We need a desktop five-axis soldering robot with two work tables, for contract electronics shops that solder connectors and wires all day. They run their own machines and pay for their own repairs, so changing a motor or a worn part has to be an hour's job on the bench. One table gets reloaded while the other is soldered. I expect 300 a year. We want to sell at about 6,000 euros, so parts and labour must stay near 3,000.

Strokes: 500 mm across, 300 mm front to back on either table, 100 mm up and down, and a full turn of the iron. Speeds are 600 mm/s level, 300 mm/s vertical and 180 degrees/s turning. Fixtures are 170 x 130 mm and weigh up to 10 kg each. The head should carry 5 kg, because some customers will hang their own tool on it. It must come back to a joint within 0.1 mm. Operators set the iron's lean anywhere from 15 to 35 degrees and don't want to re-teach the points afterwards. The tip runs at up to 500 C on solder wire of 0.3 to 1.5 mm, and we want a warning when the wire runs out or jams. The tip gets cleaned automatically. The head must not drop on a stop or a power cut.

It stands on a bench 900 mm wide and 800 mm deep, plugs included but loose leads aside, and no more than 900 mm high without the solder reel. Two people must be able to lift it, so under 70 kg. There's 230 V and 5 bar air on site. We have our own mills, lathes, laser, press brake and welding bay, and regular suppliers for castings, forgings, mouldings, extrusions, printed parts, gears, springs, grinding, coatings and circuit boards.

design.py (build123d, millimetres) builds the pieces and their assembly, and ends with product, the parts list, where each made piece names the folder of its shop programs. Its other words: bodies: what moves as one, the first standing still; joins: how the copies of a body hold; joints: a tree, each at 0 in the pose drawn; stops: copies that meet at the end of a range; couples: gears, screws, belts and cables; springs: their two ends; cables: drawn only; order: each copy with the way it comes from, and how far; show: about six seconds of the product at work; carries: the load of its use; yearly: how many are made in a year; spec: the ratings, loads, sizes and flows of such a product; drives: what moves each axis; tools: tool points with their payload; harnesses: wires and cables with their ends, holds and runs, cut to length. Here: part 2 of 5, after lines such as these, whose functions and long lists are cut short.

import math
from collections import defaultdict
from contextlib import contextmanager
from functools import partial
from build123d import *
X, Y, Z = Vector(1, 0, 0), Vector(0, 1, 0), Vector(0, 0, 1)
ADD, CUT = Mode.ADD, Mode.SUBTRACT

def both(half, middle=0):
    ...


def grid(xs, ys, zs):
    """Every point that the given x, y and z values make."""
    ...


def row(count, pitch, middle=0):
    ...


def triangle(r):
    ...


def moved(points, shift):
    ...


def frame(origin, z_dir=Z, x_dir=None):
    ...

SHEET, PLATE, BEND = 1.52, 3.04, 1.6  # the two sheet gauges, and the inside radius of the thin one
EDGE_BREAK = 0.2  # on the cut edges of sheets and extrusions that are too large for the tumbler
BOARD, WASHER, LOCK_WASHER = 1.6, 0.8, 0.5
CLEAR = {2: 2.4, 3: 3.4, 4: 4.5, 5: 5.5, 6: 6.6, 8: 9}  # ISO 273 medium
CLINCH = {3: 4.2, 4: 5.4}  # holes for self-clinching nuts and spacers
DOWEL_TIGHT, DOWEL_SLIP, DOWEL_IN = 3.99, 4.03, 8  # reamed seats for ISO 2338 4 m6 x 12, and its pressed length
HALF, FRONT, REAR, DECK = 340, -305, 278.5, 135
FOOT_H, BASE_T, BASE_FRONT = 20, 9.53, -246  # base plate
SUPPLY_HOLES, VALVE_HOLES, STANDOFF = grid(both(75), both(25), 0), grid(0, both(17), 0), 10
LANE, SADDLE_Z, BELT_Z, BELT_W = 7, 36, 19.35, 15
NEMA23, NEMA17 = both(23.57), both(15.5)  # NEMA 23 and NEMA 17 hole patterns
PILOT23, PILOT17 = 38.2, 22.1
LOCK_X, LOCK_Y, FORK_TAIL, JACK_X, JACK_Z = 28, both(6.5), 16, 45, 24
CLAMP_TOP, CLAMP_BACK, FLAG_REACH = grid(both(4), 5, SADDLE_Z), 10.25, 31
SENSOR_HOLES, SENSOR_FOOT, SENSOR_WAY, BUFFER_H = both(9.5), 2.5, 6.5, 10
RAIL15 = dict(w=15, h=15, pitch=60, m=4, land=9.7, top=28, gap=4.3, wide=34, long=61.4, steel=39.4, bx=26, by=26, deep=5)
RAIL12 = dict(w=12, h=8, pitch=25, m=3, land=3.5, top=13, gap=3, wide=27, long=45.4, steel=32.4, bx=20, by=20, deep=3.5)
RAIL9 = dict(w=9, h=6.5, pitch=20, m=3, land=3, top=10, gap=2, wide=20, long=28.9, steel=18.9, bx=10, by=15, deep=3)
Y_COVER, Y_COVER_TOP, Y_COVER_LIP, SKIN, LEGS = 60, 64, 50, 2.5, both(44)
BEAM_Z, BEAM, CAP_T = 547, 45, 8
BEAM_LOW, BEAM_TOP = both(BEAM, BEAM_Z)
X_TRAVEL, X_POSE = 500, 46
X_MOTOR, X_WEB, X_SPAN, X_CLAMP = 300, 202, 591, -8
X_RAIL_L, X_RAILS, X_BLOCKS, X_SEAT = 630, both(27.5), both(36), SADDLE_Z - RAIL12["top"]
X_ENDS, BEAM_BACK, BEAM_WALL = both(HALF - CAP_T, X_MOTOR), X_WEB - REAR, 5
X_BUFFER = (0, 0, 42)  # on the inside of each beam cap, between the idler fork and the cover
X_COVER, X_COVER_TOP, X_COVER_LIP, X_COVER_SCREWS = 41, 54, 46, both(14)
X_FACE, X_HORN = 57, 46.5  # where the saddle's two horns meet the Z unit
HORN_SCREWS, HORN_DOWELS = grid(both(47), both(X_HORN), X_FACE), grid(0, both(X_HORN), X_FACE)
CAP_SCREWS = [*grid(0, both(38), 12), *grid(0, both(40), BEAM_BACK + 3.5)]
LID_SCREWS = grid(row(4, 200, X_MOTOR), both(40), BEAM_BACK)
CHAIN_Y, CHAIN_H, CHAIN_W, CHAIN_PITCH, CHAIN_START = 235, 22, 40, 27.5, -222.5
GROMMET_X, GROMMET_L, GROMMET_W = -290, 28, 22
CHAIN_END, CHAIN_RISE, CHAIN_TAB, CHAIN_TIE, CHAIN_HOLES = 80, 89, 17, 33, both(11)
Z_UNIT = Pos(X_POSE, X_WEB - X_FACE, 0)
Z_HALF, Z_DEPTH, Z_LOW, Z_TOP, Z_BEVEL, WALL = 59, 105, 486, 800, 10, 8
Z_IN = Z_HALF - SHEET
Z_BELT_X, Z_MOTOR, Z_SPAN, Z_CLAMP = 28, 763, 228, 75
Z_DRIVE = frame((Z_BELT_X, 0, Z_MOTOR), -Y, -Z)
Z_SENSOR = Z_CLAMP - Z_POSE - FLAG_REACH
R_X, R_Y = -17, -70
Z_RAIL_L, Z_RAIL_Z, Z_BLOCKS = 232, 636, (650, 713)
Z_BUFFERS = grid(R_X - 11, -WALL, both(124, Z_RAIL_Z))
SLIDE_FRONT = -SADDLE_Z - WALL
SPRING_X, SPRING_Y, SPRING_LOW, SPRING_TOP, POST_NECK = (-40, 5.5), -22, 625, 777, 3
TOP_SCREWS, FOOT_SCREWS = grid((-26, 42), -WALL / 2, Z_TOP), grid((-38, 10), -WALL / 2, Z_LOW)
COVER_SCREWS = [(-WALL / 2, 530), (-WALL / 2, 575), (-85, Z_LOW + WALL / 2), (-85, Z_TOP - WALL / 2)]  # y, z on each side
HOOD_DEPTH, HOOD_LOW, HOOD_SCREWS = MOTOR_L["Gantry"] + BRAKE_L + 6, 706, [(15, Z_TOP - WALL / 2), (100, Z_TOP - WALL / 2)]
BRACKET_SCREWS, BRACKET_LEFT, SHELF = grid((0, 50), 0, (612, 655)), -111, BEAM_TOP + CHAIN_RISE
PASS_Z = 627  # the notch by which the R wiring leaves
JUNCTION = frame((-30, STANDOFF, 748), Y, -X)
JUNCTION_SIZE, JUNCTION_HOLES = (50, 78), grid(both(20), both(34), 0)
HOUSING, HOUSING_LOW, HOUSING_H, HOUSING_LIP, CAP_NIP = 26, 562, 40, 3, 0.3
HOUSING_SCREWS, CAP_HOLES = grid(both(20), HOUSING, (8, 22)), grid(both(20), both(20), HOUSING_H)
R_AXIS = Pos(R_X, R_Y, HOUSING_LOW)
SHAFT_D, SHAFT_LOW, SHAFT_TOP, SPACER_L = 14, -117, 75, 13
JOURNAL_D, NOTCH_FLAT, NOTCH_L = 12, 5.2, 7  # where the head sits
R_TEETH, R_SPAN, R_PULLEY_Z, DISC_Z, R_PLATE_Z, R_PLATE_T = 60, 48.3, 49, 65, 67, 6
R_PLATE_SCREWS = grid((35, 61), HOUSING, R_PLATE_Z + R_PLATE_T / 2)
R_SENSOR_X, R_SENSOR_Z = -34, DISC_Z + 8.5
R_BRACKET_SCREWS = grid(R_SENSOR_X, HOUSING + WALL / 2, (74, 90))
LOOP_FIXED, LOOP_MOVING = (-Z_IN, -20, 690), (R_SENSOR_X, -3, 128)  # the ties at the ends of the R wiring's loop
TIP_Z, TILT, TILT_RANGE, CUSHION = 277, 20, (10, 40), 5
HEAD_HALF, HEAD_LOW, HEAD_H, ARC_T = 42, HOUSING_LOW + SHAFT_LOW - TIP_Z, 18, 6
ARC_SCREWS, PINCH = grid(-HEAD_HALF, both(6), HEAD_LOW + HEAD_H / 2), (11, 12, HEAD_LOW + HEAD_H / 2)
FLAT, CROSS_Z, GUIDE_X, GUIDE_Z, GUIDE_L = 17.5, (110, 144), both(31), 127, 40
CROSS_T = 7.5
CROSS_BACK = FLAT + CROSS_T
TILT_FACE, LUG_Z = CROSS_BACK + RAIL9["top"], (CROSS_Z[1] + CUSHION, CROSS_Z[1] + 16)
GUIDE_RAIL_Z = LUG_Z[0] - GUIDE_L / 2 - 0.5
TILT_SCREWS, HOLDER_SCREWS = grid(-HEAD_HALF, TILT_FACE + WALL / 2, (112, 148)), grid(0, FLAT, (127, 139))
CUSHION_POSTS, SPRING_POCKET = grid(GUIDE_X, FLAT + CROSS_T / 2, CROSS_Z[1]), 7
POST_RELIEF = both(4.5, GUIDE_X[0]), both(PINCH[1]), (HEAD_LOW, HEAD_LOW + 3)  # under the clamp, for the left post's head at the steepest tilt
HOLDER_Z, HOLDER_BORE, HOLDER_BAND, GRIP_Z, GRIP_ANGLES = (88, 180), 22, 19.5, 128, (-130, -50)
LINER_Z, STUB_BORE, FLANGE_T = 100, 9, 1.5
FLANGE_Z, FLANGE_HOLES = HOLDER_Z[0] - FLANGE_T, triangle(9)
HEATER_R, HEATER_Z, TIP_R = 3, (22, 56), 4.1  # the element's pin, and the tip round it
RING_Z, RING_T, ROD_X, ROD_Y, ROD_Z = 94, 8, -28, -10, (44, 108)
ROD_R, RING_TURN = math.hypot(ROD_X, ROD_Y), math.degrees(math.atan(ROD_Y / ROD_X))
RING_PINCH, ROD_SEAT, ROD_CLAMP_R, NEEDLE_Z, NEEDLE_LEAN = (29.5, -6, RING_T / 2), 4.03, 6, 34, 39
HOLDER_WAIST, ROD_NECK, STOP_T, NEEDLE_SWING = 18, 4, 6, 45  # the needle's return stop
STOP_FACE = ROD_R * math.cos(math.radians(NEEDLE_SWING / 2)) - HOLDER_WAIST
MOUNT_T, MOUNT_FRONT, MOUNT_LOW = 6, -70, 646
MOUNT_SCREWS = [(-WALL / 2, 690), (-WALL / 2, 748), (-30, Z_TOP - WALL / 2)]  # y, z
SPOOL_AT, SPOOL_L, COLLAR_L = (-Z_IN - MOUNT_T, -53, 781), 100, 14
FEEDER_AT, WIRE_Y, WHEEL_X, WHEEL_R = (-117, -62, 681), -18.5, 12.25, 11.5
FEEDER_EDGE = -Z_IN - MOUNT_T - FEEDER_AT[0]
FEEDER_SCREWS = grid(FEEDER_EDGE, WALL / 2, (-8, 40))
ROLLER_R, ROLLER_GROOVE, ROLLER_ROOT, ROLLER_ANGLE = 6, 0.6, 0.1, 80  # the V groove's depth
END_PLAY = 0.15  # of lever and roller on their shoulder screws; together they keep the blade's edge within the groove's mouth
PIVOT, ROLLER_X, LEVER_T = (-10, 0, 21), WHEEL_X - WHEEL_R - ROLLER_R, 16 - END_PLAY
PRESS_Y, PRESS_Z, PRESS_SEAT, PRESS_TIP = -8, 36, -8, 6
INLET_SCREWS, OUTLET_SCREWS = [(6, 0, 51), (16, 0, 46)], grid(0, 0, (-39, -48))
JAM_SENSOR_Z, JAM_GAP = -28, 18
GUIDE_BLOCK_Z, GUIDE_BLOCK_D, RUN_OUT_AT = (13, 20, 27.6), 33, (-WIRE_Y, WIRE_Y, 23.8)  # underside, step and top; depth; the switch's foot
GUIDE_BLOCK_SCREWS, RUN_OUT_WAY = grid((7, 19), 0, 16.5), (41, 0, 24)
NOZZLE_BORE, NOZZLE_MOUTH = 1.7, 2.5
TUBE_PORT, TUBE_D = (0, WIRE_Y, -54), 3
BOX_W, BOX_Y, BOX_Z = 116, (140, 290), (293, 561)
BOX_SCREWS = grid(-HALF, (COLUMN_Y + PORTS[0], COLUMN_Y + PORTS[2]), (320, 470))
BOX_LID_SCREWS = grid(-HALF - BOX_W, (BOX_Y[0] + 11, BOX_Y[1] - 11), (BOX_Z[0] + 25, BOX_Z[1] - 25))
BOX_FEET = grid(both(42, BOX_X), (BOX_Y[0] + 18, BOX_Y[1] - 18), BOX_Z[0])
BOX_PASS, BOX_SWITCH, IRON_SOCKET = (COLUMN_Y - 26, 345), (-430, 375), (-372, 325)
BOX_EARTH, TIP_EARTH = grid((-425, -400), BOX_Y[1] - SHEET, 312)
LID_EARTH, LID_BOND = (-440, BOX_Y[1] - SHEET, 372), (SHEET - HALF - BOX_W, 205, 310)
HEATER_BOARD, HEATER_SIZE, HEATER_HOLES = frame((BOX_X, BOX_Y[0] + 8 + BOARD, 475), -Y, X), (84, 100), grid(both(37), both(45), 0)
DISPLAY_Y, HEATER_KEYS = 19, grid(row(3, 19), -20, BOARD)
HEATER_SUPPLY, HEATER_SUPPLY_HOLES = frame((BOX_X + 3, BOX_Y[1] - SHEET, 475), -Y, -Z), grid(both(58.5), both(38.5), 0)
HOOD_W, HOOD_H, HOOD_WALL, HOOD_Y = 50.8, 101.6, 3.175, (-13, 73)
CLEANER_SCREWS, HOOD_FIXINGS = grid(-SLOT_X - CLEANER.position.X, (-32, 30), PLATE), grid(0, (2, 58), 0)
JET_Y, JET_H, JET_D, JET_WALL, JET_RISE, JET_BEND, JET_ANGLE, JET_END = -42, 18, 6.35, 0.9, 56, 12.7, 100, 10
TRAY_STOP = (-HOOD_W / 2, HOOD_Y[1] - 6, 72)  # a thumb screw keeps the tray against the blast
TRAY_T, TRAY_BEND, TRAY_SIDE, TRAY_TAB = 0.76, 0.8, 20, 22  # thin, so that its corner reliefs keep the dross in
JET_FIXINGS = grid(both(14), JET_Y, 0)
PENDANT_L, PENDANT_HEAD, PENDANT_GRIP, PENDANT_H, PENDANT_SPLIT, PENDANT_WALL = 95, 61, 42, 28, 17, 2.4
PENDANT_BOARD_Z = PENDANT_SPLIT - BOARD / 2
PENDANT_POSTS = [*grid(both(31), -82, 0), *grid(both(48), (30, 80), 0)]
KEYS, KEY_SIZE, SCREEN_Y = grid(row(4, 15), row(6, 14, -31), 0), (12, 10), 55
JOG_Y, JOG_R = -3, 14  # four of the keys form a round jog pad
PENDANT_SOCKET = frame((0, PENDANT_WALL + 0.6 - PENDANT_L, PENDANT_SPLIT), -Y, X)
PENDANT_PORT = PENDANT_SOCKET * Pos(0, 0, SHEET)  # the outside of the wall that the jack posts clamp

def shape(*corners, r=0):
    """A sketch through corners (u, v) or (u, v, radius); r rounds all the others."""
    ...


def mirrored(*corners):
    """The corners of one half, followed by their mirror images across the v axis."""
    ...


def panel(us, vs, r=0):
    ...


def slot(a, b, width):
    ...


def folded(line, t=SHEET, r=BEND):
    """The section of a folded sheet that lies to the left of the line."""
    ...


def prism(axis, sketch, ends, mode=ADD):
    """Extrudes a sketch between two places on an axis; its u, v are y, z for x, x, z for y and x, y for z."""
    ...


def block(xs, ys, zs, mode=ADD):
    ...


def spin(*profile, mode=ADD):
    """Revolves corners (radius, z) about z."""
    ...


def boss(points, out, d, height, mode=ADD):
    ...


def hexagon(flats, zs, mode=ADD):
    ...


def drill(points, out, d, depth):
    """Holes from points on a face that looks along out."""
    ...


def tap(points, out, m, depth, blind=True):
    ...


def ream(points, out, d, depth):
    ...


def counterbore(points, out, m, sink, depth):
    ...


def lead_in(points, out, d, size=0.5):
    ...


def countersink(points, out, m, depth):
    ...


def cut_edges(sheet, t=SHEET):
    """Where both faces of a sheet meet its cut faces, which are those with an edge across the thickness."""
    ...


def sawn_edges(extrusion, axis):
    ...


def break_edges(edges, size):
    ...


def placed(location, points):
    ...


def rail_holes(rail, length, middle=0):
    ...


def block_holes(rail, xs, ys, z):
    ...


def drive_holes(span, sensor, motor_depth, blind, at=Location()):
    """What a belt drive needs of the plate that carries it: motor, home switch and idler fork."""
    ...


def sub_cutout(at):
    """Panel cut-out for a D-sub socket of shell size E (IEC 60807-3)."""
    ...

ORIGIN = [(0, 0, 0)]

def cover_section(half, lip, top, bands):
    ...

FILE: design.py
def beam_cap(jack):
    nose, front = X_COVER - SKIN - 0.5, X_COVER_TOP - SKIN
    with BuildPart() as cap:
        prism(
            "x", shape(*mirrored((BEAM, BEAM_BACK - SHEET, 1), (BEAM, X_COVER_LIP - 3, 1), (nose, X_COVER_LIP - 3, 2.5), (nose, front))), (0, CAP_T)
        )
        counterbore(moved(CAP_SCREWS, X * CAP_T), X, 3, 4, CAP_T)
        tap(grid(CAP_T / 2, X_COVER_SCREWS, front), Z, 3, 7)
        tap([X_BUFFER], -X, 4, CAP_T, False)
        if jack:
            counterbore([(CAP_T, 0, JACK_Z)], X, 4, 4, CAP_T)
    return cap.part


def make_left_beam_cap():
    return beam_cap(True)


def make_right_beam_cap():
    return beam_cap(False)


def x_cover_section():
    return cover_section(X_COVER, X_COVER_LIP, X_COVER_TOP, [0])


def make_x_cover(edge=EDGE_BREAK):
    with BuildPart() as cover:
        prism("x", x_cover_section(), both(HALF))
        break_edges(sawn_edges(cover, Axis.X), edge)
        drill(grid(both(HALF - CAP_T / 2), X_COVER_SCREWS, X_COVER_TOP), Z, CLEAR[3], SKIN)
    return cover.part


def make_beam_lid(edge=EDGE_BREAK):
    with BuildPart() as lid:
        faces = (BEAM_BACK - SHEET, BEAM_BACK)
        prism("z", panel((X_ENDS[0] + 0.4, X_ENDS[1] - 0.4), both(BEAM), 1), faces)
        for x in row(6, 9, 60):  # vents beside the motor
            prism("z", slot((x, -24), (x, 24), 4), faces, CUT)
        break_edges(cut_edges(lid), edge)
        drill(LID_SCREWS, Z, CLEAR[3], SHEET)
    return lid.part


def make_x_saddle():
    top = SADDLE_Z + WALL
    with BuildPart() as saddle:
        prism("x", shape(*mirrored((X_HORN + 4, SADDLE_Z), (X_HORN + 4, X_FACE), (X_HORN - 4, X_FACE), (X_HORN - 4, top))), both(54))
        counterbore(block_holes(RAIL12, X_BLOCKS, X_RAILS, top), Z, 3, 3, WALL)
        counterbore(moved(CLAMP_TOP, (X_CLAMP, 0, WALL)), Z, 3, 3.5, WALL)
        tap(HORN_SCREWS, Z, 4, 10)
        ream(HORN_DOWELS, Z, 4, DOWEL_IN)
    return saddle.part


# ---------------------------------------------------------------- Z unit

Z_HANGERS = [(x, -WALL, BEAM_Z + y) for x, y, _ in HORN_SCREWS]
Z_BLOCK_SCREWS = [(R_X + v, SLIDE_FRONT, u) for u, v, _ in block_holes(RAIL15, Z_BLOCKS, [0], 0)]
CHAIN_HEAD = grid(CHAIN_END - CHAIN_TAB - X_POSE, [CHAIN_Y - Z_UNIT.position.Y + y for y in CHAIN_HOLES], SHELF)
CHAIN_HEAD_TIE = (CHAIN_END - CHAIN_TIE - X_POSE, CHAIN_Y - Z_UNIT.position.Y, SHELF)


def side_taps(spots, m, depth, hands=both(1)):
    for hand in hands:
        tap([(hand * Z_IN, y, z) for y, z in spots], X * hand, m, depth)


def make_z_back_plate():
    ends = (Z_LOW + WALL, Z_TOP - WALL)
    with BuildPart() as plate:
        block(both(Z_IN), (-WALL, 0), ends)
        block(both(14, Z_BELT_X), (-WALL, -LANE), ends, CUT)
        prism("y", panel((-70, -44), both(15, PASS_Z), 5), (-WALL, 0), CUT)
        drive_holes(Z_SPAN, Z_SENSOR, WALL, False, Z_DRIVE)
        tap([*grid(R_X, 0, rail_holes(RAIL15, Z_RAIL_L, Z_RAIL_Z)), *grid(SPRING_X, 0, SPRING_TOP), *BRACKET_SCREWS], Y, 4, WALL, False)
        tap(moved(placed(JUNCTION, JUNCTION_HOLES), -Y * STANDOFF), Y, 3, WALL, False)
        tap(Z_BUFFERS, -Y, 5, WALL, False)
        counterbore(Z_HANGERS, -Y, 4, 4.2, WALL)
        drill([(x, 0, BEAM_Z + y) for x, y, _ in HORN_DOWELS], Y, DOWEL_SLIP, WALL)
        tap(moved(TOP_SCREWS, -Z * WALL), Z, 4, 9.5)
        tap(moved(FOOT_SCREWS, Z * WALL), -Z, 4, 9.5)
        side_taps(COVER_SCREWS[:2], 3, 6)
        side_taps(MOUNT_SCREWS[:2], 4, 8, [-1])
    return plate.part


def z_plan(rear, radius):
    """The room inside the Z cover, seen from above."""
    front, bevel = SHEET + 0.2 - Z_DEPTH, Z_BEVEL - 0.4
    return shape(*mirrored((Z_IN - bevel, front), (Z_IN, front + bevel + 0.4), (Z_IN, rear, radius)))


def make_z_top_plate():
    with BuildPart() as plate:
        prism("z", z_plan(HOOD_DEPTH - SHEET - 0.2, 2.5), (Z_TOP - WALL, Z_TOP))
        counterbore(TOP_SCREWS, Z, 4, 4.2, WALL)
        side_taps([COVER_SCREWS[3], *HOOD_SCREWS], 3, 6)
        side_taps(MOUNT_SCREWS[2:], 4, 8, [-1])
    return plate.part


def make_z_foot_plate():
    with BuildPart() as plate:
        faces = (Z_LOW, Z_LOW + WALL)
        prism("z", z_plan(2, 1), faces)
        prism("z", panel(both(HOUSING + 2.5, R_X), (R_Y - HOUSING - 2.5, 3 - SADDLE_Z), 5), faces, CUT)
        counterbore([*FOOT_SCREWS, (Z_BELT_X, -JACK_Z, Z_LOW)], -Z, 4, 4, WALL)
        side_taps(COVER_SCREWS[2:3], 3, 6)
    return plate.part


def make_z_cover(edge=EDGE_BREAK):
    with BuildPart() as cover:
        prism("z", folded(mirrored((-Z_HALF, 0), (-Z_HALF, Z_BEVEL - Z_DEPTH), (Z_BEVEL - Z_HALF, -Z_DEPTH))), (Z_LOW, Z_TOP))
        prism("x", panel((MOUNT_FRONT - 1, 10), (MOUNT_LOW - 1, Z_TOP + 10), 2), (-Z_HALF, 0), CUT)
        break_edges(cut_edges(cover), edge)
        drill([(Z_HALF, y, z) for y, z in COVER_SCREWS], X, 3.8, 2 * Z_HALF)
    return cover.part


def make_motor_hood():
    with BuildPart() as hood:
        prism("z", folded(mirrored((Z_HALF, 0.5), (Z_HALF, HOOD_DEPTH))), (HOOD_LOW, Z_TOP))
        drill([(Z_HALF, y, z) for y, z in HOOD_SCREWS], X, 3.8, 2 * Z_HALF)
        for x in row(9, 9):
            prism("y", slot((x, 735), (x, 780), 4), (HOOD_DEPTH - SHEET, HOOD_DEPTH), CUT)
    return hood.part


def make_chain_bracket():
    with BuildPart() as bracket:
        prism("x", folded([(113, SHELF), (0, SHELF), (0, BEAM_TOP + 10)], PLATE, 3.5), (-26, Z_IN))
        prism(
            "y", shape((0, BEAM_TOP + 10), (0, 668), (-26, 668), (-26, 662, 2), (BRACKET_LEFT, 662, 2), (BRACKET_LEFT, BEAM_TOP + 10, 2)), (0, PLATE)
        )
        prism("y", panel((-58, -44), both(15, PASS_Z), 5), (0, PLATE), CUT)
        drill(BRACKET_SCREWS, -Y, CLEAR[4], PLATE)
        drill(CHAIN_HEAD, Z, CLINCH[4], PLATE)
        drill([CHAIN_HEAD_TIE], Z, CLINCH[3], PLATE)
    return bracket.part


def make_z_slide():
    left, right, edge = R_X - HOUSING, R_X + HOUSING, R_X + R_SENSOR_X
    outline = [
        (left, HOUSING_LOW),
        (right, HOUSING_LOW),
        (right, 615, 5),
        (54, 615),
        (54, 700),
        (2, 700, 5),
        (2, 732),
        (-36, 732),
        (-36, 660, 5),
        (edge, 660),
        (edge, 615),
        (left, 615, 5),
    ]
    with BuildPart() as slide:
        prism("y", shape(*outline, r=1), (SLIDE_FRONT, -SADDLE_Z))
        drill(Z_BLOCK_SCREWS, -Y, CLEAR[4], WALL)
        counterbore(placed(Z_DRIVE, moved(CLAMP_TOP, (Z_CLAMP, 0, WALL))), -Y, 3, 3.5, WALL)
        counterbore(placed(R_AXIS, moved(HOUSING_SCREWS, Y * WALL)), Y, 4, 4.2, WALL)
        counterbore(placed(R_AXIS, moved(R_PLATE_SCREWS, Y * WALL)), Y, 3, 3.5, WALL)
        tap(grid(SPRING_X, -SADDLE_Z, SPRING_LOW), Y, 4, WALL, False)
        tap(placed(R_AXIS, R_BRACKET_SCREWS), -X, 3, 6.5)
    return slide.part


def make_r_housing():
    top = HOUSING_H - CAP_NIP  # the upper bearing stands proud, so that the cap clamps both outer rings
    with BuildPart() as housing:
        prism("z", shape(*mirrored((HOUSING, -HOUSING, 4), (HOUSING, HOUSING))), (0, top))
        drill(ORIGIN, -Z, 37, HOUSING_H)
        drill([(0, 0, top)], Z, 42, top - HOUSING_LIP)  # H7 for two 7004 bearings
        lead_in([(0, 0, top)], Z, 42)
        tap(moved(CAP_HOLES, -Z * CAP_NIP), Z, 4, 8.5)
        tap(HOUSING_SCREWS, Y, 4, 9.5)
    return housing.part


def make_bearing_cap():
    with BuildPart() as cap:
        prism("z", panel(both(HOUSING - 0.5), both(HOUSING - 0.5), 4), (HOUSING_H, HOUSING_H + PLATE))
        drill([(0, 0, HOUSING_H)], -Z, 37, PLATE)
        drill(CAP_HOLES, -Z, CLEAR[4], PLATE)
    return cap.part


def sleeve(inside, outside, length, edge=0):
    with BuildPart() as part:
        boss(ORIGIN, Z, outside, length)
        if inside:
            drill(ORIGIN, -Z, inside, length)
        if edge:
            chamfer(part.edges().filter_by(GeomType.CIRCLE), edge)
    return part.part


def make_inner_spacer():
    """Both spacers are ground to one length, so that the bearing pair keeps the preload that is ground into its rings."""
    return sleeve(20.2, 25, SPACER_L, 0.3)


def make_outer_spacer():
    return sleeve(37, 41.8, SPACER_L, 0.3)


NUT_THREAD = (HOUSING_H - 0.5, R_PULLEY_Z)  # M20 x 1
NOTCH_Z = both(NOTCH_L / 2, SHAFT_LOW + HEAD_H / 2)


def make_r_shaft():
    end, journal, shoulder = SHAFT_D / 2 - 0.01, JOURNAL_D / 2 - 0.01, SHAFT_LOW + HEAD_H
    with BuildPart() as shaft:
        nose = [(4, SHAFT_LOW), (journal - 0.5, SHAFT_LOW), (journal, SHAFT_LOW + 0.5), (journal, shoulder), (end, shoulder)]
        nose += [(end, -2, 1), (12.5, -2), (12.5, HOUSING_LIP), (10, HOUSING_LIP)]
        spin(*nose, (10, R_PULLEY_Z - 0.8), (9.2, R_PULLEY_Z), (end, R_PULLEY_Z), (end, SHAFT_TOP - 0.5), (end - 0.5, SHAFT_TOP), (4, SHAFT_TOP))
        block(both(8), (-9, -6.5), (R_PULLEY_Z + 1, SHAFT_TOP), CUT)  # flat for the set screws
        block(both(8), (NOTCH_FLAT, 9), NOTCH_Z, CUT)  # the head's set screw stands in it: it clocks the head and keeps it on
    return shaft.part


def make_home_disc():
    """Half a disc: the switch tells on which side of home the head stands.

    Both ends of the turn look alike, so the controller notes in its flash memory when the head goes beyond 120 degrees either way;
    homing from there first turns it 90 degrees back, and never winds up the lead.
    """
    with BuildPart() as disc:
        spin((SHAFT_D / 2, 0), (11, 0), (11, 8), (20, 8), (20, 9), (SHAFT_D / 2, 9))
        lead_in(ORIGIN, -Z, SHAFT_D, 0.3)
        prism("z", shape(*mirrored((9, 9, 5), (9, 0, 3.3), (21, 0), (21, 21))), (8, 9), CUT)
        tap([(0, -11, 4)], -Y, 3, 5, False)
    return disc.part


def make_r_motor_plate():
    faces = (R_PLATE_Z, R_PLATE_Z + R_PLATE_T)
    with BuildPart() as plate:
        prism("z", panel(both(22.5, R_SPAN), (-23, HOUSING), 1), faces)
        for x, y, width in [(0, 0, PILOT17 + 0.1), *grid(NEMA17, NEMA17, CLEAR[3])]:  # slots to tighten the belt
            prism("z", slot((R_SPAN + x - 1.5, y), (R_SPAN + x + 1.5, y), width), faces, CUT)
        tap(R_PLATE_SCREWS, Y, 3, 6.3)
    return plate.part


R_SWITCH = frame((R_SENSOR_X, 0, R_SENSOR_Z), X, Y)


def make_r_switch_bracket():
    with BuildPart() as bracket:
        prism(
            "x", shape((-12, 58), (HOUSING + WALL, 58), (HOUSING + WALL, 97), (6, 115), (6, 136), (-12, 136), r=2), (R_SENSOR_X - PLATE, R_SENSOR_X)
        )
        drill(R_BRACKET_SCREWS, X, CLEAR[3], PLATE)
        tap([*placed(R_SWITCH, grid(0, SENSOR_HOLES, 0)), LOOP_MOVING], X, 3, PLATE, False)
    return bracket.part


BALANCE_L = SPRING_TOP - SPRING_LOW - POST_NECK


def make_balance_spring():
    """Two of these take 17 to 52 N off the motor, with 6 N of initial tension each; without power the motor's brake holds the slide."""
    return sleeve(7, 9, BALANCE_L)


# ---------------------------------------------------------------- head


def make_head_clamp():
    faces = (HEAD_LOW, HEAD_LOW + HEAD_H)
    with BuildPart() as clamp:
        prism("z", panel((-HEAD_HALF, 16), both(PINCH[1]), 1), faces)
        drill([(0, 0, faces[1])], Z, JOURNAL_D, HEAD_H)
        lead_in([(0, 0, faces[1])], Z, JOURNAL_D, 0.3)
        tap([(0, *PINCH[1:])], Y, 4, PINCH[1], False)
        block((0, 16), both(0.75), faces, CUT)
        drill([PINCH], Y, CLEAR[4], PINCH[1])
        tap([(PINCH[0], -PINCH[1], PINCH[2])], -Y, 4, PINCH[1], False)
        tap(ARC_SCREWS, -X, 4, 11.5)
        block(*POST_RELIEF, CUT)
    return clamp.part


def make_arc_plate():
    faces, top = (-HEAD_HALF - ARC_T, -HEAD_HALF), HEAD_LOW + HEAD_H
    with BuildPart() as plate:
        prism("x", shape((12, top), (-12, top), (-20, 163, 10), (-76, 143), (-50, 100), (27, 108), (24, 160), (12, 168, 10), r=3), faces)
        for _, y, z in TILT_SCREWS:  # slots centred on the tip
            start = math.degrees(math.atan2(z, y)) + TILT_RANGE[0]
            with BuildSketch(Plane.YZ.offset(faces[0])):
                with BuildLine(mode=Mode.PRIVATE):
                    arc = CenterArc((0, 0), math.hypot(y, z), start, TILT_RANGE[1] - TILT_RANGE[0])
                SlotArc(arc, 4.2)
            extrude(amount=ARC_T, mode=CUT)
        drill(ARC_SCREWS, X, CLEAR[4], ARC_T)
    return plate.part


def make_tilt_plate():
    with BuildPart() as plate:
        block(both(HEAD_HALF), (TILT_FACE, TILT_FACE + WALL), (106, LUG_Z[1]))
        for hand in both(1):
            block((hand * 21, hand * HEAD_HALF), (FLAT - 1.5, TILT_FACE), LUG_Z)
        tap(grid(GUIDE_X, TILT_FACE, rail_holes(RAIL9, GUIDE_L, GUIDE_RAIL_Z)), -Y, 3, WALL, False)
        drill(moved(CUSHION_POSTS, Z * CUSHION), -Z, 4.2, LUG_Z[1] - LUG_Z[0])
        drill(moved(CUSHION_POSTS, Z * CUSHION), -Z, 6.5, SPRING_POCKET)
        tap(TILT_SCREWS, -X, 4, 7)
    return plate.part


GUIDE_SCREWS = [(x, FLAT, z) for z, x, _ in block_holes(RAIL9, [GUIDE_Z], GUIDE_X, 0)]


def make_iron_slide():
    with BuildPart() as slide:
        prism("y", panel(both(HEAD_HALF - 0.4), CROSS_Z, 1), (FLAT, CROSS_BACK))
        drill(GUIDE_SCREWS, -Y, CLEAR[3], CROSS_T)
        counterbore(moved(HOLDER_SCREWS, Y * CROSS_T), Y, 4, 2.7, CROSS_T)
        tap(CUSHION_POSTS, Z, 3, 8)
    return slide.part


def make_cushion_spring():
    return sleeve(5.2, 6, CUSHION + SPRING_POCKET)


GRIP_WAYS = [X.rotate(Axis.Z, angle) for angle in GRIP_ANGLES]


def make_iron_holder():
    low, top, bore, ring = *HOLDER_Z, HOLDER_BORE / 2, RING_Z + RING_T
    with BuildPart() as holder:
        neck = [(STUB_BORE / 2, low), (13, low), (14.98, low + 4), (14.98, ring), (HOLDER_WAIST, ring), (HOLDER_WAIST, 121), (HOLDER_BAND, 122.5)]
        inside = [(bore + 0.5, top), (bore, top - 0.5), (bore, LINER_Z), (STUB_BORE / 2, LINER_Z)]
        spin(*neck, (HOLDER_BAND, 144), (17, 147), (17, top - 10), (14.5, top - 1), (13.5, top), *inside)
        tap(moved(FLANGE_HOLES, Z * low), -Z, 3, 8)  # the element's flange seats on the nose, which draws off its few watts
        block(both(20), (FLAT, 25), (ring, 150), CUT)
        tap(HOLDER_SCREWS, Y, 4, 8, False)
        for way in GRIP_WAYS:
            tap([way * HOLDER_BAND + Z * GRIP_Z], way, 4, 10, False)
    return holder.part


def make_insulator():
    """Lines the holder round the lead; it touches nothing hotter than the holder."""
    low, top, r = LINER_Z, HOLDER_Z[1], HOLDER_BORE / 2 - 0.05
    with BuildPart() as insulator:
        spin((4.5, low), (r, low), (r, top - 1), (r - 1, top), (4.5, top))
    return insulator.part


SLEEVE_THREAD = (58, 70)  # M12 x 1


def make_sleeve_nut():
    """Knurled on its wide part; it draws the tip against the element's shoulder."""
    with BuildPart() as nut:
        inside = [(6, 70), (6, 58), (5.5, 58), (5.5, 55), (TIP_R + 0.1, 55), (TIP_R + 0.1, 20), (3.1, 20)]
        spin((3.1, 18), (4.4, 18), (5.2, 20), (5.2, 48), (8, 51), (8, 69), (7, 70), *inside)
    return nut.part


def make_clamp_ring():
    with BuildPart() as ring:
        with BuildSketch() as plan:
            Circle(24)
            RectangleRounded(71, 12, 2)
            fillet([v for v in plan.vertices() if abs(math.hypot(v.X, v.Y) - 24) < 0.01], 3.3)
            Circle(15, mode=CUT)
        extrude(amount=RING_T)
        lead_in([(0, 0, RING_T)], Z, 30)
        block((0, 40), both(0.75), (0, RING_T), CUT)
        drill([RING_PINCH], -Y, CLEAR[3], 6)
        tap(moved([RING_PINCH], Y * 12), Y, 3, 6, False)
        drill([(-ROD_R, 0, RING_T)], Z, ROD_SEAT, RING_T)
        tap([(-ROD_R, 6, RING_T / 2)], Y, 3, 6, False)
    return ring.part


def make_needle_rod():
    neck, shoulder, top = ROD_NECK / 2, RING_Z - ROD_Z[0], ROD_Z[1] - ROD_Z[0]
    with BuildPart() as rod:
        spin((0, 0), (2, 0), (2.5, 0.5), (2.5, shoulder), (neck, shoulder), (neck, top - 0.4), (neck - 0.4, top), (0, top))
    return rod.part


def make_rod_stop():
    """Its long face meets the holder at both ends of the swing: the needle goes aside for a tip change and comes back to its aim."""
    with BuildPart() as stop:
        prism("z", shape((-6, -5), (4, -13.5), (STOP_FACE, -13.5), (STOP_FACE, 13.5), (4, 13.5), (-6, 5), r=1), (0, STOP_T))
        drill(ORIGIN, -Z, ROD_SEAT, STOP_T)
        tap([(-6, 0, STOP_T / 2)], -X, 3, 6, False)
    return stop.part


def make_rod_clamp():
    """Origin where the swivel's spigot crosses it."""
    r = ROD_CLAMP_R
    with BuildPart() as clamp:
        spin((0, -8), (r - 0.5, -8), (r, -7.5), (r, 21.5), (r - 0.5, 22), (0, 22))
        drill([(0, 0, 22)], Z, 5.1, 22 + NEEDLE_Z - ROD_Z[0])
        drill([(0, r, 0)], Y, 5.1, 2 * r)
        tap([(0, -r, 16)], -Y, 3, r, False)
        tap([(0, 0, -8)], -Z, 3, 8, False)
    return clamp.part


def make_needle_swivel():
    shoulder = ROD_Y + ROD_CLAMP_R
    with BuildPart() as swivel:
        spin((0, -16), (2.1, -16), (2.5, -15.6), (2.5, shoulder), (4.5, shoulder), (4.5, 6.5), (4, 7), (0, 7))
        drill([(4.5, 0, 0)], X, 4.1, 9)
        tap([(0, 0, 7)], Z, 3, 7, False)
    return swivel.part


# ---------------------------------------------------------------- wire feeder


def make_feeder_mount():
    with BuildPart() as mount:
        prism("x", panel((MOUNT_FRONT, 0), (MOUNT_LOW, Z_TOP), 2), (-Z_IN - MOUNT_T, -Z_IN))
        drill([(-Z_IN, y, z) for y, z in MOUNT_SCREWS], X, CLEAR[4], MOUNT_T)
        countersink(moved(FEEDER_SCREWS, Vector(FEEDER_AT) + X * MOUNT_T), X, 4, MOUNT_T)
        tap([SPOOL_AT], -X, 6, MOUNT_T, False)
        tap([LOOP_FIXED], X, 3, MOUNT_T, False)
    return mount.part


def make_spool_rod():
    with BuildPart() as rod:
        spin((0, -MOUNT_T), (2.4, -MOUNT_T), (3, 0.6 - MOUNT_T), (3, 0), (4.98, 0), (4.98, SPOOL_L - 1), (4, SPOOL_L), (0, SPOOL_L))
        drill([(5, 0, 10)], X, 3.2, 10)  # for a bar to screw it in
    return rod.part


def make_spool_collar():
    """A reel's bore of 19 to 21 runs on it, and the thumb screw, which stands out to 22 from the axis, keeps the reel on."""
    with BuildPart() as collar:
        add(sleeve(10.1, 18, COLLAR_L, 0.5))
        tap([(0, 9, 4)], Y, 3, 6, False)
    return collar.part


FEED_MOTOR_SCREWS = grid([WHEEL_X + x for x in NEMA17], 0, NEMA17)


def make_feeder_plate():
    outline = [
        (-17, 56),
        (-17, -38),
        (-9, -38, 3.3),
        (-9, -54),
        (7, -54),
        (7, -38, 3.3),
        (14, -38),
        (14, -22, 3.3),
        (FEEDER_EDGE, -22, 0),
        (FEEDER_EDGE, 56, 0),
    ]
    with BuildPart() as plate:
        prism("y", shape(*outline, r=1.5), (0, WALL))
        drill([(WHEEL_X, WALL, 0)], Y, PILOT17, WALL)
        lead_in([(WHEEL_X, WALL, 0)], Y, PILOT17)
        counterbore(FEED_MOTOR_SCREWS, -Y, 3, 3.5, WALL)
        drill([*INLET_SCREWS, *OUTLET_SCREWS], -Y, CLEAR[3], WALL)
        tap([PIVOT, *GUIDE_BLOCK_SCREWS, *grid(SENSOR_HOLES, 0, JAM_SENSOR_Z)], -Y, 3, WALL, False)
        drill([(0, 0, JAM_SENSOR_Z), RUN_OUT_WAY], -Y, SENSOR_WAY, WALL)
        tap(FEEDER_SCREWS, X, 4, 11.5)
    return plate.part


BLADE_T, BLADE_TEETH, BLADE_HUB, BLADE_R, BLADE_ROOT, BLADE_STOCK = 0.3, 40, 10, WHEEL_R + 0.5, WHEEL_R - 0.5, 0.1
BLADE_EDGE = [(BLADE_R - 0.35, -BLADE_T / 2), (BLADE_R, -0.02), (BLADE_R, 0.02), (BLADE_R - 0.35, BLADE_T / 2)]  # radius, z: 40 degrees included
WHEEL_SCREWS = moved(triangle(8), Z * (BLADE_T / 2 + 3))


def make_feed_wheel():
    """Hub and rear disc; origin in the blade's middle plane. It is locked on the shaft with the blade standing in the roller's groove."""
    face = -BLADE_T / 2
    with BuildPart() as wheel:
        spin(
            (2.5, -16),
            (7.5, -16),
            (8, -15.5),
            (8, -5),
            (WHEEL_R, -5),
            (WHEEL_R, face),
            (BLADE_HUB / 2 - 0.015, face),
            (BLADE_HUB / 2 - 0.015, 2.5),
            (4.5, 3),
            (2.5, 3),
        )
        tap([(0, 8, -10)], Y, 3, 7, False)
        tap([(x, y, face) for x, y, _ in WHEEL_SCREWS], Z, 2, 3.4)
    return wheel.part


def blade_blank():
    """The blade before its bore and edge are ground."""
    tooth = [(BLADE_ROOT, 0), *[(BLADE_R + BLADE_STOCK, share) for share in both(0.125, 0.5)]]  # radius, share of the pitch
    teeth = [(X * r).rotate(Axis.Z, 360 * (k + share) / BLADE_TEETH) for k in range(BLADE_TEETH) for r, share in tooth]
    with BuildPart() as blank:
        prism("z", shape(*[(p.X, p.Y) for p in teeth]), both(BLADE_T / 2))
        drill([(0, 0, 1)], Z, BLADE_HUB - 3 * BLADE_STOCK, 2)
        drill(WHEEL_SCREWS, Z, CLEAR[2], 4)
    return blank.part


def make_piercing_blade():
    """Drives the wire and pricks it, so that the flux does not spit."""
    with BuildPart() as blade:
        add(blade_blank())
        spin((BLADE_HUB / 2, BLADE_T / 2), (BLADE_HUB / 2, -BLADE_T / 2), *BLADE_EDGE, mode=Mode.INTERSECT)
    return blade.part


def make_blade_disc():
    with BuildPart() as disc:
        face = BLADE_T / 2
        spin((BLADE_HUB / 2, face), (WHEEL_R, face), (WHEEL_R, face + 2.5), (WHEEL_R - 0.5, face + 3), (BLADE_HUB / 2, face + 3))
        drill(WHEEL_SCREWS, Z, CLEAR[2], 3)
    return disc.part


LEVER_FRONT = -END_PLAY / 2 - LEVER_T


def make_pressure_lever():
    with BuildPart() as lever:
        prism("y", shape((-16, -6), (-1.5, -6), (-1.5, 4), (-4.5, 11, 6), (-4.5, 42), (-16, 42), r=2), (LEVER_FRONT, -END_PLAY / 2))
        drill([PIVOT], Y, 4.03, 16)
        tap([(ROLLER_X, LEVER_FRONT, 0)], -Y, 3, 8)
        drill([(0, PRESS_Y, PRESS_Z)], X, 6.5, -PRESS_SEAT)
    return lever.part


def make_pressure_roller():
    """Its V groove centres wire of 0.3 to 1.5 mm under the blade."""
    r, half = ROLLER_R, math.radians(ROLLER_ANGLE / 2)
    apex = r - ROLLER_GROOVE + ROLLER_ROOT - ROLLER_ROOT / math.sin(half)
    mouth = (r - apex) * math.tan(half)
    back = WIRE_Y - LEVER_FRONT + END_PLAY / 2
    front = back + 6 - END_PLAY
    with BuildPart() as roller:
        spin((2.015, back), (r, back), (r, -mouth), (apex, 0, ROLLER_ROOT), (r, mouth), (r, front), (2.015, front))
    return roller.part


def make_pressure_spring():
    """Gives 20 N at the roller as drawn; the knurled screw sets 5 N for the finest wire and 45 N for the thickest."""
    return sleeve(4, 6, PRESS_TIP - PRESS_SEAT)


PRESS_THREAD, PRESS_KNURL = (0, 22), (24, 30)  # M6, and the head


def make_pressure_screw():
    with BuildPart() as screw:
        neck, (head, end) = PRESS_THREAD[1], PRESS_KNURL
        spin((0, -4), (1.5, -4), (1.8, -3.7), (1.8, 0), (3, 0), (3, neck), (2.3, neck), (2.3, head), (6, head), (6, end - 0.5), (5.5, end), (0, end))
    return screw.part


def make_inlet_block():
    with BuildPart() as inlet:
        prism("y", shape((-8, 56), (-8, 46), (11, 46, 3.3), (11, 28), (21, 28), (21, 56), r=1), (-24, 0))
        drill([(0, WIRE_Y, 56)], Z, 4, 10)
        tap([(21, PRESS_Y, PRESS_Z)], X, 6, 10, False)
        tap(INLET_SCREWS, Y, 3, 9)
    return inlet.part


def make_guide_block():
    """Carries the run-out switch ahead of the drive, and under it a nozzle that ends just above the nip."""
    (low, step, top), wall = GUIDE_BLOCK_Z, RUN_OUT_AT[0]
    with BuildPart() as guide:
        prism("y", shape((-3.5, low), (wall + 6, low), (wall + 6, top), (wall, top), (wall, step), (-3.5, step)), (-GUIDE_BLOCK_D, 0))
        drill([(0, WIRE_Y, step)], Z, 4, step - low)
        drill(GUIDE_BLOCK_SCREWS, Y, CLEAR[3], GUIDE_BLOCK_D)
        tap(moved(grid(0, SENSOR_HOLES, 0), RUN_OUT_AT), -X, 3, 6, False)
        drill([RUN_OUT_AT], -X, 4.5, 6)
    return guide.part


def make_outlet_block():
    """Bridges the jam switch: wire that is pushed against a blocked needle buckles in this, its longest free span, and leaves the beam."""
    low, high = both(5, JAM_SENSOR_Z)
    floor = high - JAM_GAP
    window = [(0, low), (-13, low), (-13, floor, 2.5), (-24, floor, 2.5), (-24, high, 2.5), (-12, high)]
    with BuildPart() as outlet:
        prism("x", shape((0, -54), *window, (-12, -16), (-29, -16, 2), (-29, -54, 2)), both(6))
        drill([(0, WIRE_Y, -16)], Z, 4, -16 - high)
        drill([TUBE_PORT], -Z, 2.5, floor - TUBE_PORT[2])
        tap([TUBE_PORT], -Z, 5, 5.5)
        tap(OUTLET_SCREWS, Y, 3, 9)
    return outlet.part


def make_wire_nozzle():
    """Origin on the collar's seat. Nozzles, tube and needle go with the wire's size; those for 1.5 mm are drawn."""
    bore, mouth = NOZZLE_BORE / 2, NOZZLE_MOUTH / 2
    throat = 7 - (mouth - bore) / math.tan(math.radians(30))  # both mouths are coned
    with BuildPart() as nozzle:
        spin((mouth, -7), (1.7, -7), (2.01, -6.5), (2.01, 0), (3, 0), (3, 2), (2, 2), (1.55, 7), (mouth, 7), (bore, throat), (bore, -throat))
    return nozzle.part

# ---------------------------------------------------------------- heater box


def make_heater_chassis(edge=EDGE_BREAK):
    (front, back), left, lip = BOX_Y, -HALF - BOX_W + SHEET, 18
    low, top = BOX_Z[0] + SHEET + 0.2, BOX_Z[1] - SHEET - 0.2
    with BuildPart() as chassis:
        prism("z", folded([(left, front + lip), (left, front), (-HALF, front), (-HALF, back), (left, back), (left, back - lip)]), (low, top))
        for z in (low, top):  # room for the cover's bends
            block((left, left + 6), BOX_Y, both(2, z), CUT)
        with Locations(HEATER_BOARD * Pos(0, DISPLAY_Y, 8)):
            Box(28.6, 16.6, 8, mode=CUT)
        break_edges(cut_edges(chassis), edge)
        drill(BOX_SCREWS, X, CLEAR[5], SHEET)
        prism("x", slot(*[(BOX_PASS[0], z) for z in both(GROMMET_L / 2, BOX_PASS[1])], GROMMET_W), (-HALF - SHEET, -HALF), CUT)
        drill([(-HALF, X_WEB - JACK_Z, BEAM_Z)], X, 9, SHEET)  # way in to the X belt's jack screw
        drill(BOX_LID_SCREWS, -X, CLINCH[3], 2 * SHEET)
        drill(placed(HEATER_BOARD, HEATER_HOLES), Y, CLINCH[3], 12)
        drill(placed(HEATER_BOARD, HEATER_KEYS), Y, 4.2, 12)
        block(both(6.5, BOX_SWITCH[0]), both(2, front), both(9.6, BOX_SWITCH[1]), CUT)
        drill(placed(HEATER_SUPPLY, HEATER_SUPPLY_HOLES), -Y, CLEAR[3], SHEET)
        drill([(IRON_SOCKET[0], back, IRON_SOCKET[1])], Y, 20.2, SHEET)  # GX20
        drill([BOX_EARTH, TIP_EARTH, LID_EARTH], -Y, CLINCH[4], SHEET)
    return chassis.part


def make_heater_cover(edge=EDGE_BREAK):
    left = -HALF - BOX_W
    with BuildPart() as cover:
        prism("y", folded([(-HALF - 0.3, BOX_Z[1]), (left, BOX_Z[1]), (left, BOX_Z[0]), (-HALF - 0.3, BOX_Z[0])]), BOX_Y)
        for z in (*row(5, 9, 345), *row(5, 9, 510)):  # vents
            prism("x", slot((180, z), (240, z), 3.5), (left, left + SHEET), CUT)
        break_edges(cut_edges(cover), edge)
        drill(BOX_LID_SCREWS, -X, 3.8, SHEET)
        drill(BOX_FEET, -Z, CLINCH[3], SHEET)
        drill([LID_BOND], X, CLINCH[4], SHEET)
    return cover.part


# ---------------------------------------------------------------- tip cleaner


def make_cleaner_base():
    with BuildPart() as base:
        prism("z", panel((CLEANER_SCREWS[0][0] - 8, HOOD_W / 2), (JET_Y - 13, HOOD_Y[1]), 3), (0, PLATE))
        drill(CLEANER_SCREWS, Z, CLEAR[4], PLATE)
        drill([(0, JET_Y, PLATE)], Z, 16, PLATE)
        countersink(HOOD_FIXINGS, -Z, 3, PLATE)
        tap(JET_FIXINGS, -Z, 3, PLATE, False)
    return base.part


def hood_section():
    return panel(both(HOOD_W / 2), (0, HOOD_H), 0.8) - panel(both(HOOD_W / 2 - HOOD_WALL), (HOOD_WALL, HOOD_H - HOOD_WALL), 0.4)


def make_cleaner_hood():
    with BuildPart() as hood:
        prism("y", hood_section(), HOOD_Y)
        prism("x", shape((HOOD_Y[0], HOOD_H - 26), (HOOD_Y[0] + 32, HOOD_H), (HOOD_Y[0], HOOD_H)), both(HOOD_W), CUT)
        tap(HOOD_FIXINGS, -Z, 3, HOOD_WALL, False)
        tap([TRAY_STOP], -X, 3, HOOD_WALL, False)
    return hood.part


def make_dross_tray():
    """A box with a tall back that catches the blast, and a tab on that to draw it out by."""
    front, back, top = HOOD_Y[0] + 1, TRAY_STOP[1] - 2, HOOD_H - 2 * HOOD_WALL - 2
    half, corner = HOOD_W / 2 - HOOD_WALL - 0.5, TRAY_T + TRAY_BEND
    with BuildPart() as tray:
        prism("x", folded([(front, 45), (front, 0), (back, 0), (back, top), (back + TRAY_TAB, top)], TRAY_T, TRAY_BEND), both(half))
        for hand in both(1):
            block((hand * (half - corner), hand * half), (front, back), (0, corner + 0.5), CUT)
        prism("y", folded(mirrored((-half, TRAY_SIDE), (-half, 0)), TRAY_T, TRAY_BEND), (front + corner, back - corner))
        for hand in both(1):  # the sides close up to front and back
            block((hand * (half - TRAY_T), hand * half), (front + TRAY_T + 0.3, back - TRAY_T - 0.3), (corner + 0.5, TRAY_SIDE))
    return tray.part


def make_jet_block():
    with BuildPart() as jet:
        prism("z", panel(both(19), both(8), 2), (0, JET_H))
        tap(ORIGIN, -Z, 5, 5.5)
        drill(ORIGIN, -Z, 2.8, JET_H)
        drill([(0, 0, JET_H)], Z, JET_D + 0.05, 8)
        counterbore(moved(JET_FIXINGS, (0, -JET_Y, JET_H)), Z, 3, 0.8, JET_H)
    return jet.part


def make_air_jet():
    with BuildPart() as jet:
        with BuildLine(Plane.YZ) as path:
            rise = Line((0, 0), (0, JET_RISE))
            bend = JernArc(rise @ 1, rise % 1, JET_BEND, -JET_ANGLE)
            Line(bend @ 1, bend @ 1 + (bend % 1) * JET_END)
        with BuildSketch():
            Circle(JET_D / 2)
            Circle(JET_D / 2 - JET_WALL, mode=CUT)
        sweep(path=path.wire())
    return jet.part


# ---------------------------------------------------------------- teach pendant


def pendant_plan(inset=0):
    head, grip, end = PENDANT_HEAD - inset, PENDANT_GRIP - inset, PENDANT_L - inset
    return shape(
        *mirrored((grip, -end, 13 - inset), (grip, -8 + inset * 0.4, 22 + inset), (head, 12 + inset * 0.4, 16 - inset), (head, end, 16 - inset))
    )


def pendant_shell(zs, post_zs):
    """The hollow case between two heights, with its posts; the socket's flange lies in a nest, screwed to the end wall."""
    with BuildPart() as room:
        prism("z", pendant_plan(PENDANT_WALL), (PENDANT_WALL, PENDANT_H - PENDANT_WALL))
        fillet(room.edges().filter_by(Plane.XY), 5 - PENDANT_WALL)
    with BuildPart() as shell:
        prism("z", pendant_plan(), (0, PENDANT_H))
        fillet(shell.edges().filter_by(Plane.XY), 5)
        add(room.part, mode=CUT)
        flange = PENDANT_SOCKET.position.Y
        block(both(20), (PENDANT_WALL - PENDANT_L - 1, flange + 3), (2, PENDANT_H - 2))
        block(both(15.7), (flange, flange + 3), both(6.5, PENDANT_SPLIT), CUT)
        block(both(17.5), (-PENDANT_L, PENDANT_PORT.position.Y), both(7, PENDANT_SPLIT), CUT)
        sub_cutout(PENDANT_PORT)
        block(both(100), both(100), zs, Mode.INTERSECT)
        boss(moved(PENDANT_POSTS, Z * post_zs[0]), Z, 8.5, post_zs[1] - post_zs[0])
    return shell.part


def make_pendant_back():
    with BuildPart() as back:
        add(pendant_shell((0, PENDANT_SPLIT), (2, PENDANT_BOARD_Z)))
        boss(grid(0, (-59, -17), 2), Z, 5, PENDANT_BOARD_Z - 2)  # props under the keys
        counterbore(PENDANT_POSTS, -Z, 3, PENDANT_BOARD_Z - 2, PENDANT_H)
    return back.part


WINDOW_T = 1


def window_plan(play):
    return panel(both(53 + play), both(32 + play, SCREEN_Y), 9 + play)


def key_plan(play):
    jog = [key for key in KEYS if math.dist(key[:2], (0, JOG_Y)) < JOG_R]
    sizes = (KEY_SIZE[0] + 2 * play, KEY_SIZE[1] + 2 * play, 2 + play)
    with BuildSketch(mode=Mode.PRIVATE) as plan:
        with Locations(*jog):
            RectangleRounded(*sizes)
        with Locations((0, JOG_Y)):
            Circle(JOG_R + play, mode=Mode.INTERSECT)
        with Locations(*[key for key in KEYS if key not in jog]):
            RectangleRounded(*sizes)
    return plan.sketch


def make_pendant_front():
    low = PENDANT_BOARD_Z + BOARD
    with BuildPart() as front:
        add(pendant_shell((PENDANT_SPLIT, PENDANT_H), (low, PENDANT_H - 2)))
        drill(moved(PENDANT_POSTS, Z * low), -Z, 2.3, 7.5)
        prism("z", window_plan(0.3), (PENDANT_H - WINDOW_T, PENDANT_H), CUT)
        prism("z", panel(both(31), both(21, SCREEN_Y), 1), (PENDANT_SPLIT, PENDANT_H), CUT)
        prism("z", panel(both(33), (-76, 16), 4), (PENDANT_H - 0.5, PENDANT_H), CUT)  # the keypad's sunken field
        prism("z", key_plan(0.4), (PENDANT_H - PENDANT_WALL, PENDANT_H), CUT)
    return front.part


def make_pendant_window():
    """The tinted surround of the screen."""
    with BuildPart() as window:
        prism("z", window_plan(0), (0, WINDOW_T))
        prism("z", panel(both(31), both(21, SCREEN_Y), 1), (0, WINDOW_T), CUT)
    return window.part


MAT_H = PENDANT_H - PENDANT_WALL - PENDANT_BOARD_Z - BOARD


def make_key_mat():
    with BuildPart() as mat:
        prism("z", panel(both(33), (-76, 14), 3), (0, MAT_H))
        prism("z", panel(both(31), (-74, 12), 1.5), (0, MAT_H - 1.5), CUT)
        boss(moved(KEYS, Z * (MAT_H - 1.5)), -Z, 4, 1.1)  # pips over the switches
        prism("z", key_plan(0), (MAT_H, MAT_H + PENDANT_WALL + 1))
    return mat.part


def make_pendant_board():
    edge = PENDANT_SOCKET.position.Y + 5
    with BuildPart() as board:
        prism("z", shape(*mirrored((8.5, edge), (10.5, edge + 2), (37, edge + 2, 2), (37, 0), (55, 20), (55, 88, 10))), (0, BOARD))
        drill(PENDANT_POSTS, -Z, 3.2, BOARD)
    return board.part


# ---------------------------------------------------------------- bought parts

HEADS = {
    "Cap": {2: (3.8, 2, 1.5), 3: (5.5, 3, 2.5), 4: (7, 4, 3), 5: (8.5, 5, 4), 6: (10, 6, 5), 8: (13, 8, 6)},
    "Button": {3: (5.7, 1.65, 2), 4: (7.6, 2.2, 2.5)},
    "Countersunk": {3: (6.72, 1.86, 2), 4: (8.96, 2.48, 2.5)},
}
STANDARDS = {"Cap": "ISO4762", "Button": "ISO7380", "Countersunk": "ISO10642", "Set": "ISO4026"}


def make_screw(kind, m, length):
    d, high, key = HEADS[kind][m] if kind in HEADS else (m, 0, m / 2)
    shank = [(0, -length), (0.4 * m, -length), (m / 2, 0.1 * m - length)]
    head = {
        "Cap": [(m / 2, 0), (d / 2, 0), (d / 2, 0.9 * high), (0.45 * d, high), (0, high)],
        "Button": [(m / 2, 0), (d / 2, 0), (d / 2, 0.15 * high), (0.33 * d, high, 0.25 * d), (0, high)],
        "Countersunk": [(m / 2, -high), (d / 2, 0), (0, 0)],
        "Set": [(m / 2, 0), (0, 0)],
    }[kind]
    with BuildPart() as screw:
        spin(*shank, *head)
        hexagon(key, (head[-1][1] - 0.45 * m, head[-1][1]), CUT)
    return screw.part


def make_tapping_screw():
    with BuildPart() as screw:
        spin((0, -9.5), (0.3, -9.5), (1.45, -7.2), (1.45, 0), (2.75, 0), (2.75, 2.4, 1.2), (0, 2.4))
        block(both(1.5), both(0.35), (1, 2.4), CUT)
        block(both(0.35), both(1.5), (1, 2.4), CUT)
    return screw.part


def make_shoulder_screw(length):
    """Origin on the face that its shoulder seats on."""
    with BuildPart() as screw:
        spin((0, -7), (1.5, -7), (1.5, 0), (1.99, 0), (1.99, length), (3.5, length), (3.5, length + 3), (0, length + 3))
        hexagon(2, (length + 1, length + 3), CUT)
    return screw.part


def make_nut(d, flats, height):
    with BuildPart() as nut:
        hexagon(flats, (0, height))
        drill(ORIGIN, -Z, d, height)
    return nut.part


def make_nylon_nut():
    with BuildPart() as nut:
        add(make_nut(4, 7, 3.2))
        spin((2, 3.2), (3.3, 3.2), (3.3, 4.4), (2.8, 5), (2, 5))
    return nut.part


THUMB_L = 10


def make_thumb_screw():
    with BuildPart() as screw:
        spin((0, -THUMB_L), (1.5, -THUMB_L), (1.5, 0), (3, 0), (3, 5), (6, 5, 0.3), (6, 7.5, 0.3), (0, 7.5))
    return screw.part


def make_lock_nut():
    with BuildPart() as nut:
        spin((10, 0), (13, 0), (16, 1.7), (16, 6), (10, 6))
        with PolarLocations(16, 4):
            Box(4, 4, 12, mode=CUT)
    return nut.part


def make_clinch_nut(m, shank, d, height):
    with BuildPart() as nut:
        spin((m / 2, -0.9), (shank / 2, -0.9), (shank / 2, 0), (d / 2, 0), (d / 2, height), (m / 2, height))
    return nut.part


def make_standoff(length, flats, depth):
    with BuildPart() as standoff:
        hexagon(flats, (0, length))
        boss(ORIGIN, -Z, 3, 6)
        drill([(0, 0, length)], Z, 3, depth)
    return standoff.part


def make_clinch_spacer():
    with BuildPart() as spacer:
        spin((1.5, 0), (CLINCH[3] / 2, 0), (CLINCH[3] / 2, 8), (0, 8), (0, 4), (1.5, 4))
    return spacer.part


def make_lock_washer():
    with BuildPart() as washer:
        add(sleeve(4.3, 8, LOCK_WASHER))
        with PolarLocations(4, 8):
            Box(2, 1.2, 2, mode=CUT)
    return washer.part


def make_grommet():
    ends = [(x, 0) for x in both(GROMMET_L / 2)]
    with BuildPart() as grommet:
        for width, zs in ((4, (0, 1.5)), (0, (-BEAM_WALL, 0)), (1.4, (-BEAM_WALL - 1.5, -BEAM_WALL))):
            prism("z", slot(*ends, GROMMET_W + width), zs)
        prism("z", slot(*ends, GROMMET_W - 3), both(10), CUT)
    return grommet.part


def make_slot_nut():
    with BuildPart() as nut:
        prism("y", shape(*mirrored((2.7, -3.7), (4, -2.4), (4, 0), (2.4, 0), (2.4, 0.8))), (-4, 7.5))
        drill([(0, 0, 0.8)], Z, 4, 4.5)
    return nut.part


def make_spring_post():
    groove = both(4.7, -SPRING_Y - WALL)
    with BuildPart() as post:
        spin(
            (0, -6),
            (2, -6),
            (2, 0),
            (2.5, 0),
            (2.5, groove[0]),
            (POST_NECK / 2, groove[0]),
            (POST_NECK / 2, groove[1]),
            (2.5, groove[1]),
            (2.5, 20),
            (0, 20),
        )
        hexagon(5.5, (0, 4))
    return post.part


def make_outer_ring(inside, outside, width):
    shield = outside / 2 - 0.12 * (outside - inside)
    with BuildPart() as ring:
        spin(
            (inside / 2, 0.3),
            (shield, 0.3),
            (shield, 0),
            (outside / 2, 0, 0.3),
            (outside / 2, width, 0.3),
            (shield, width),
            (shield, width - 0.3),
            (inside / 2, width - 0.3),
        )
    return ring.part


def make_foot():
    with BuildPart() as foot:
        spin((0, -FOOT_H), (16.8, -FOOT_H, 2), (20, 0), (4, 0), (4, 23), (0, 23))
    return foot.part
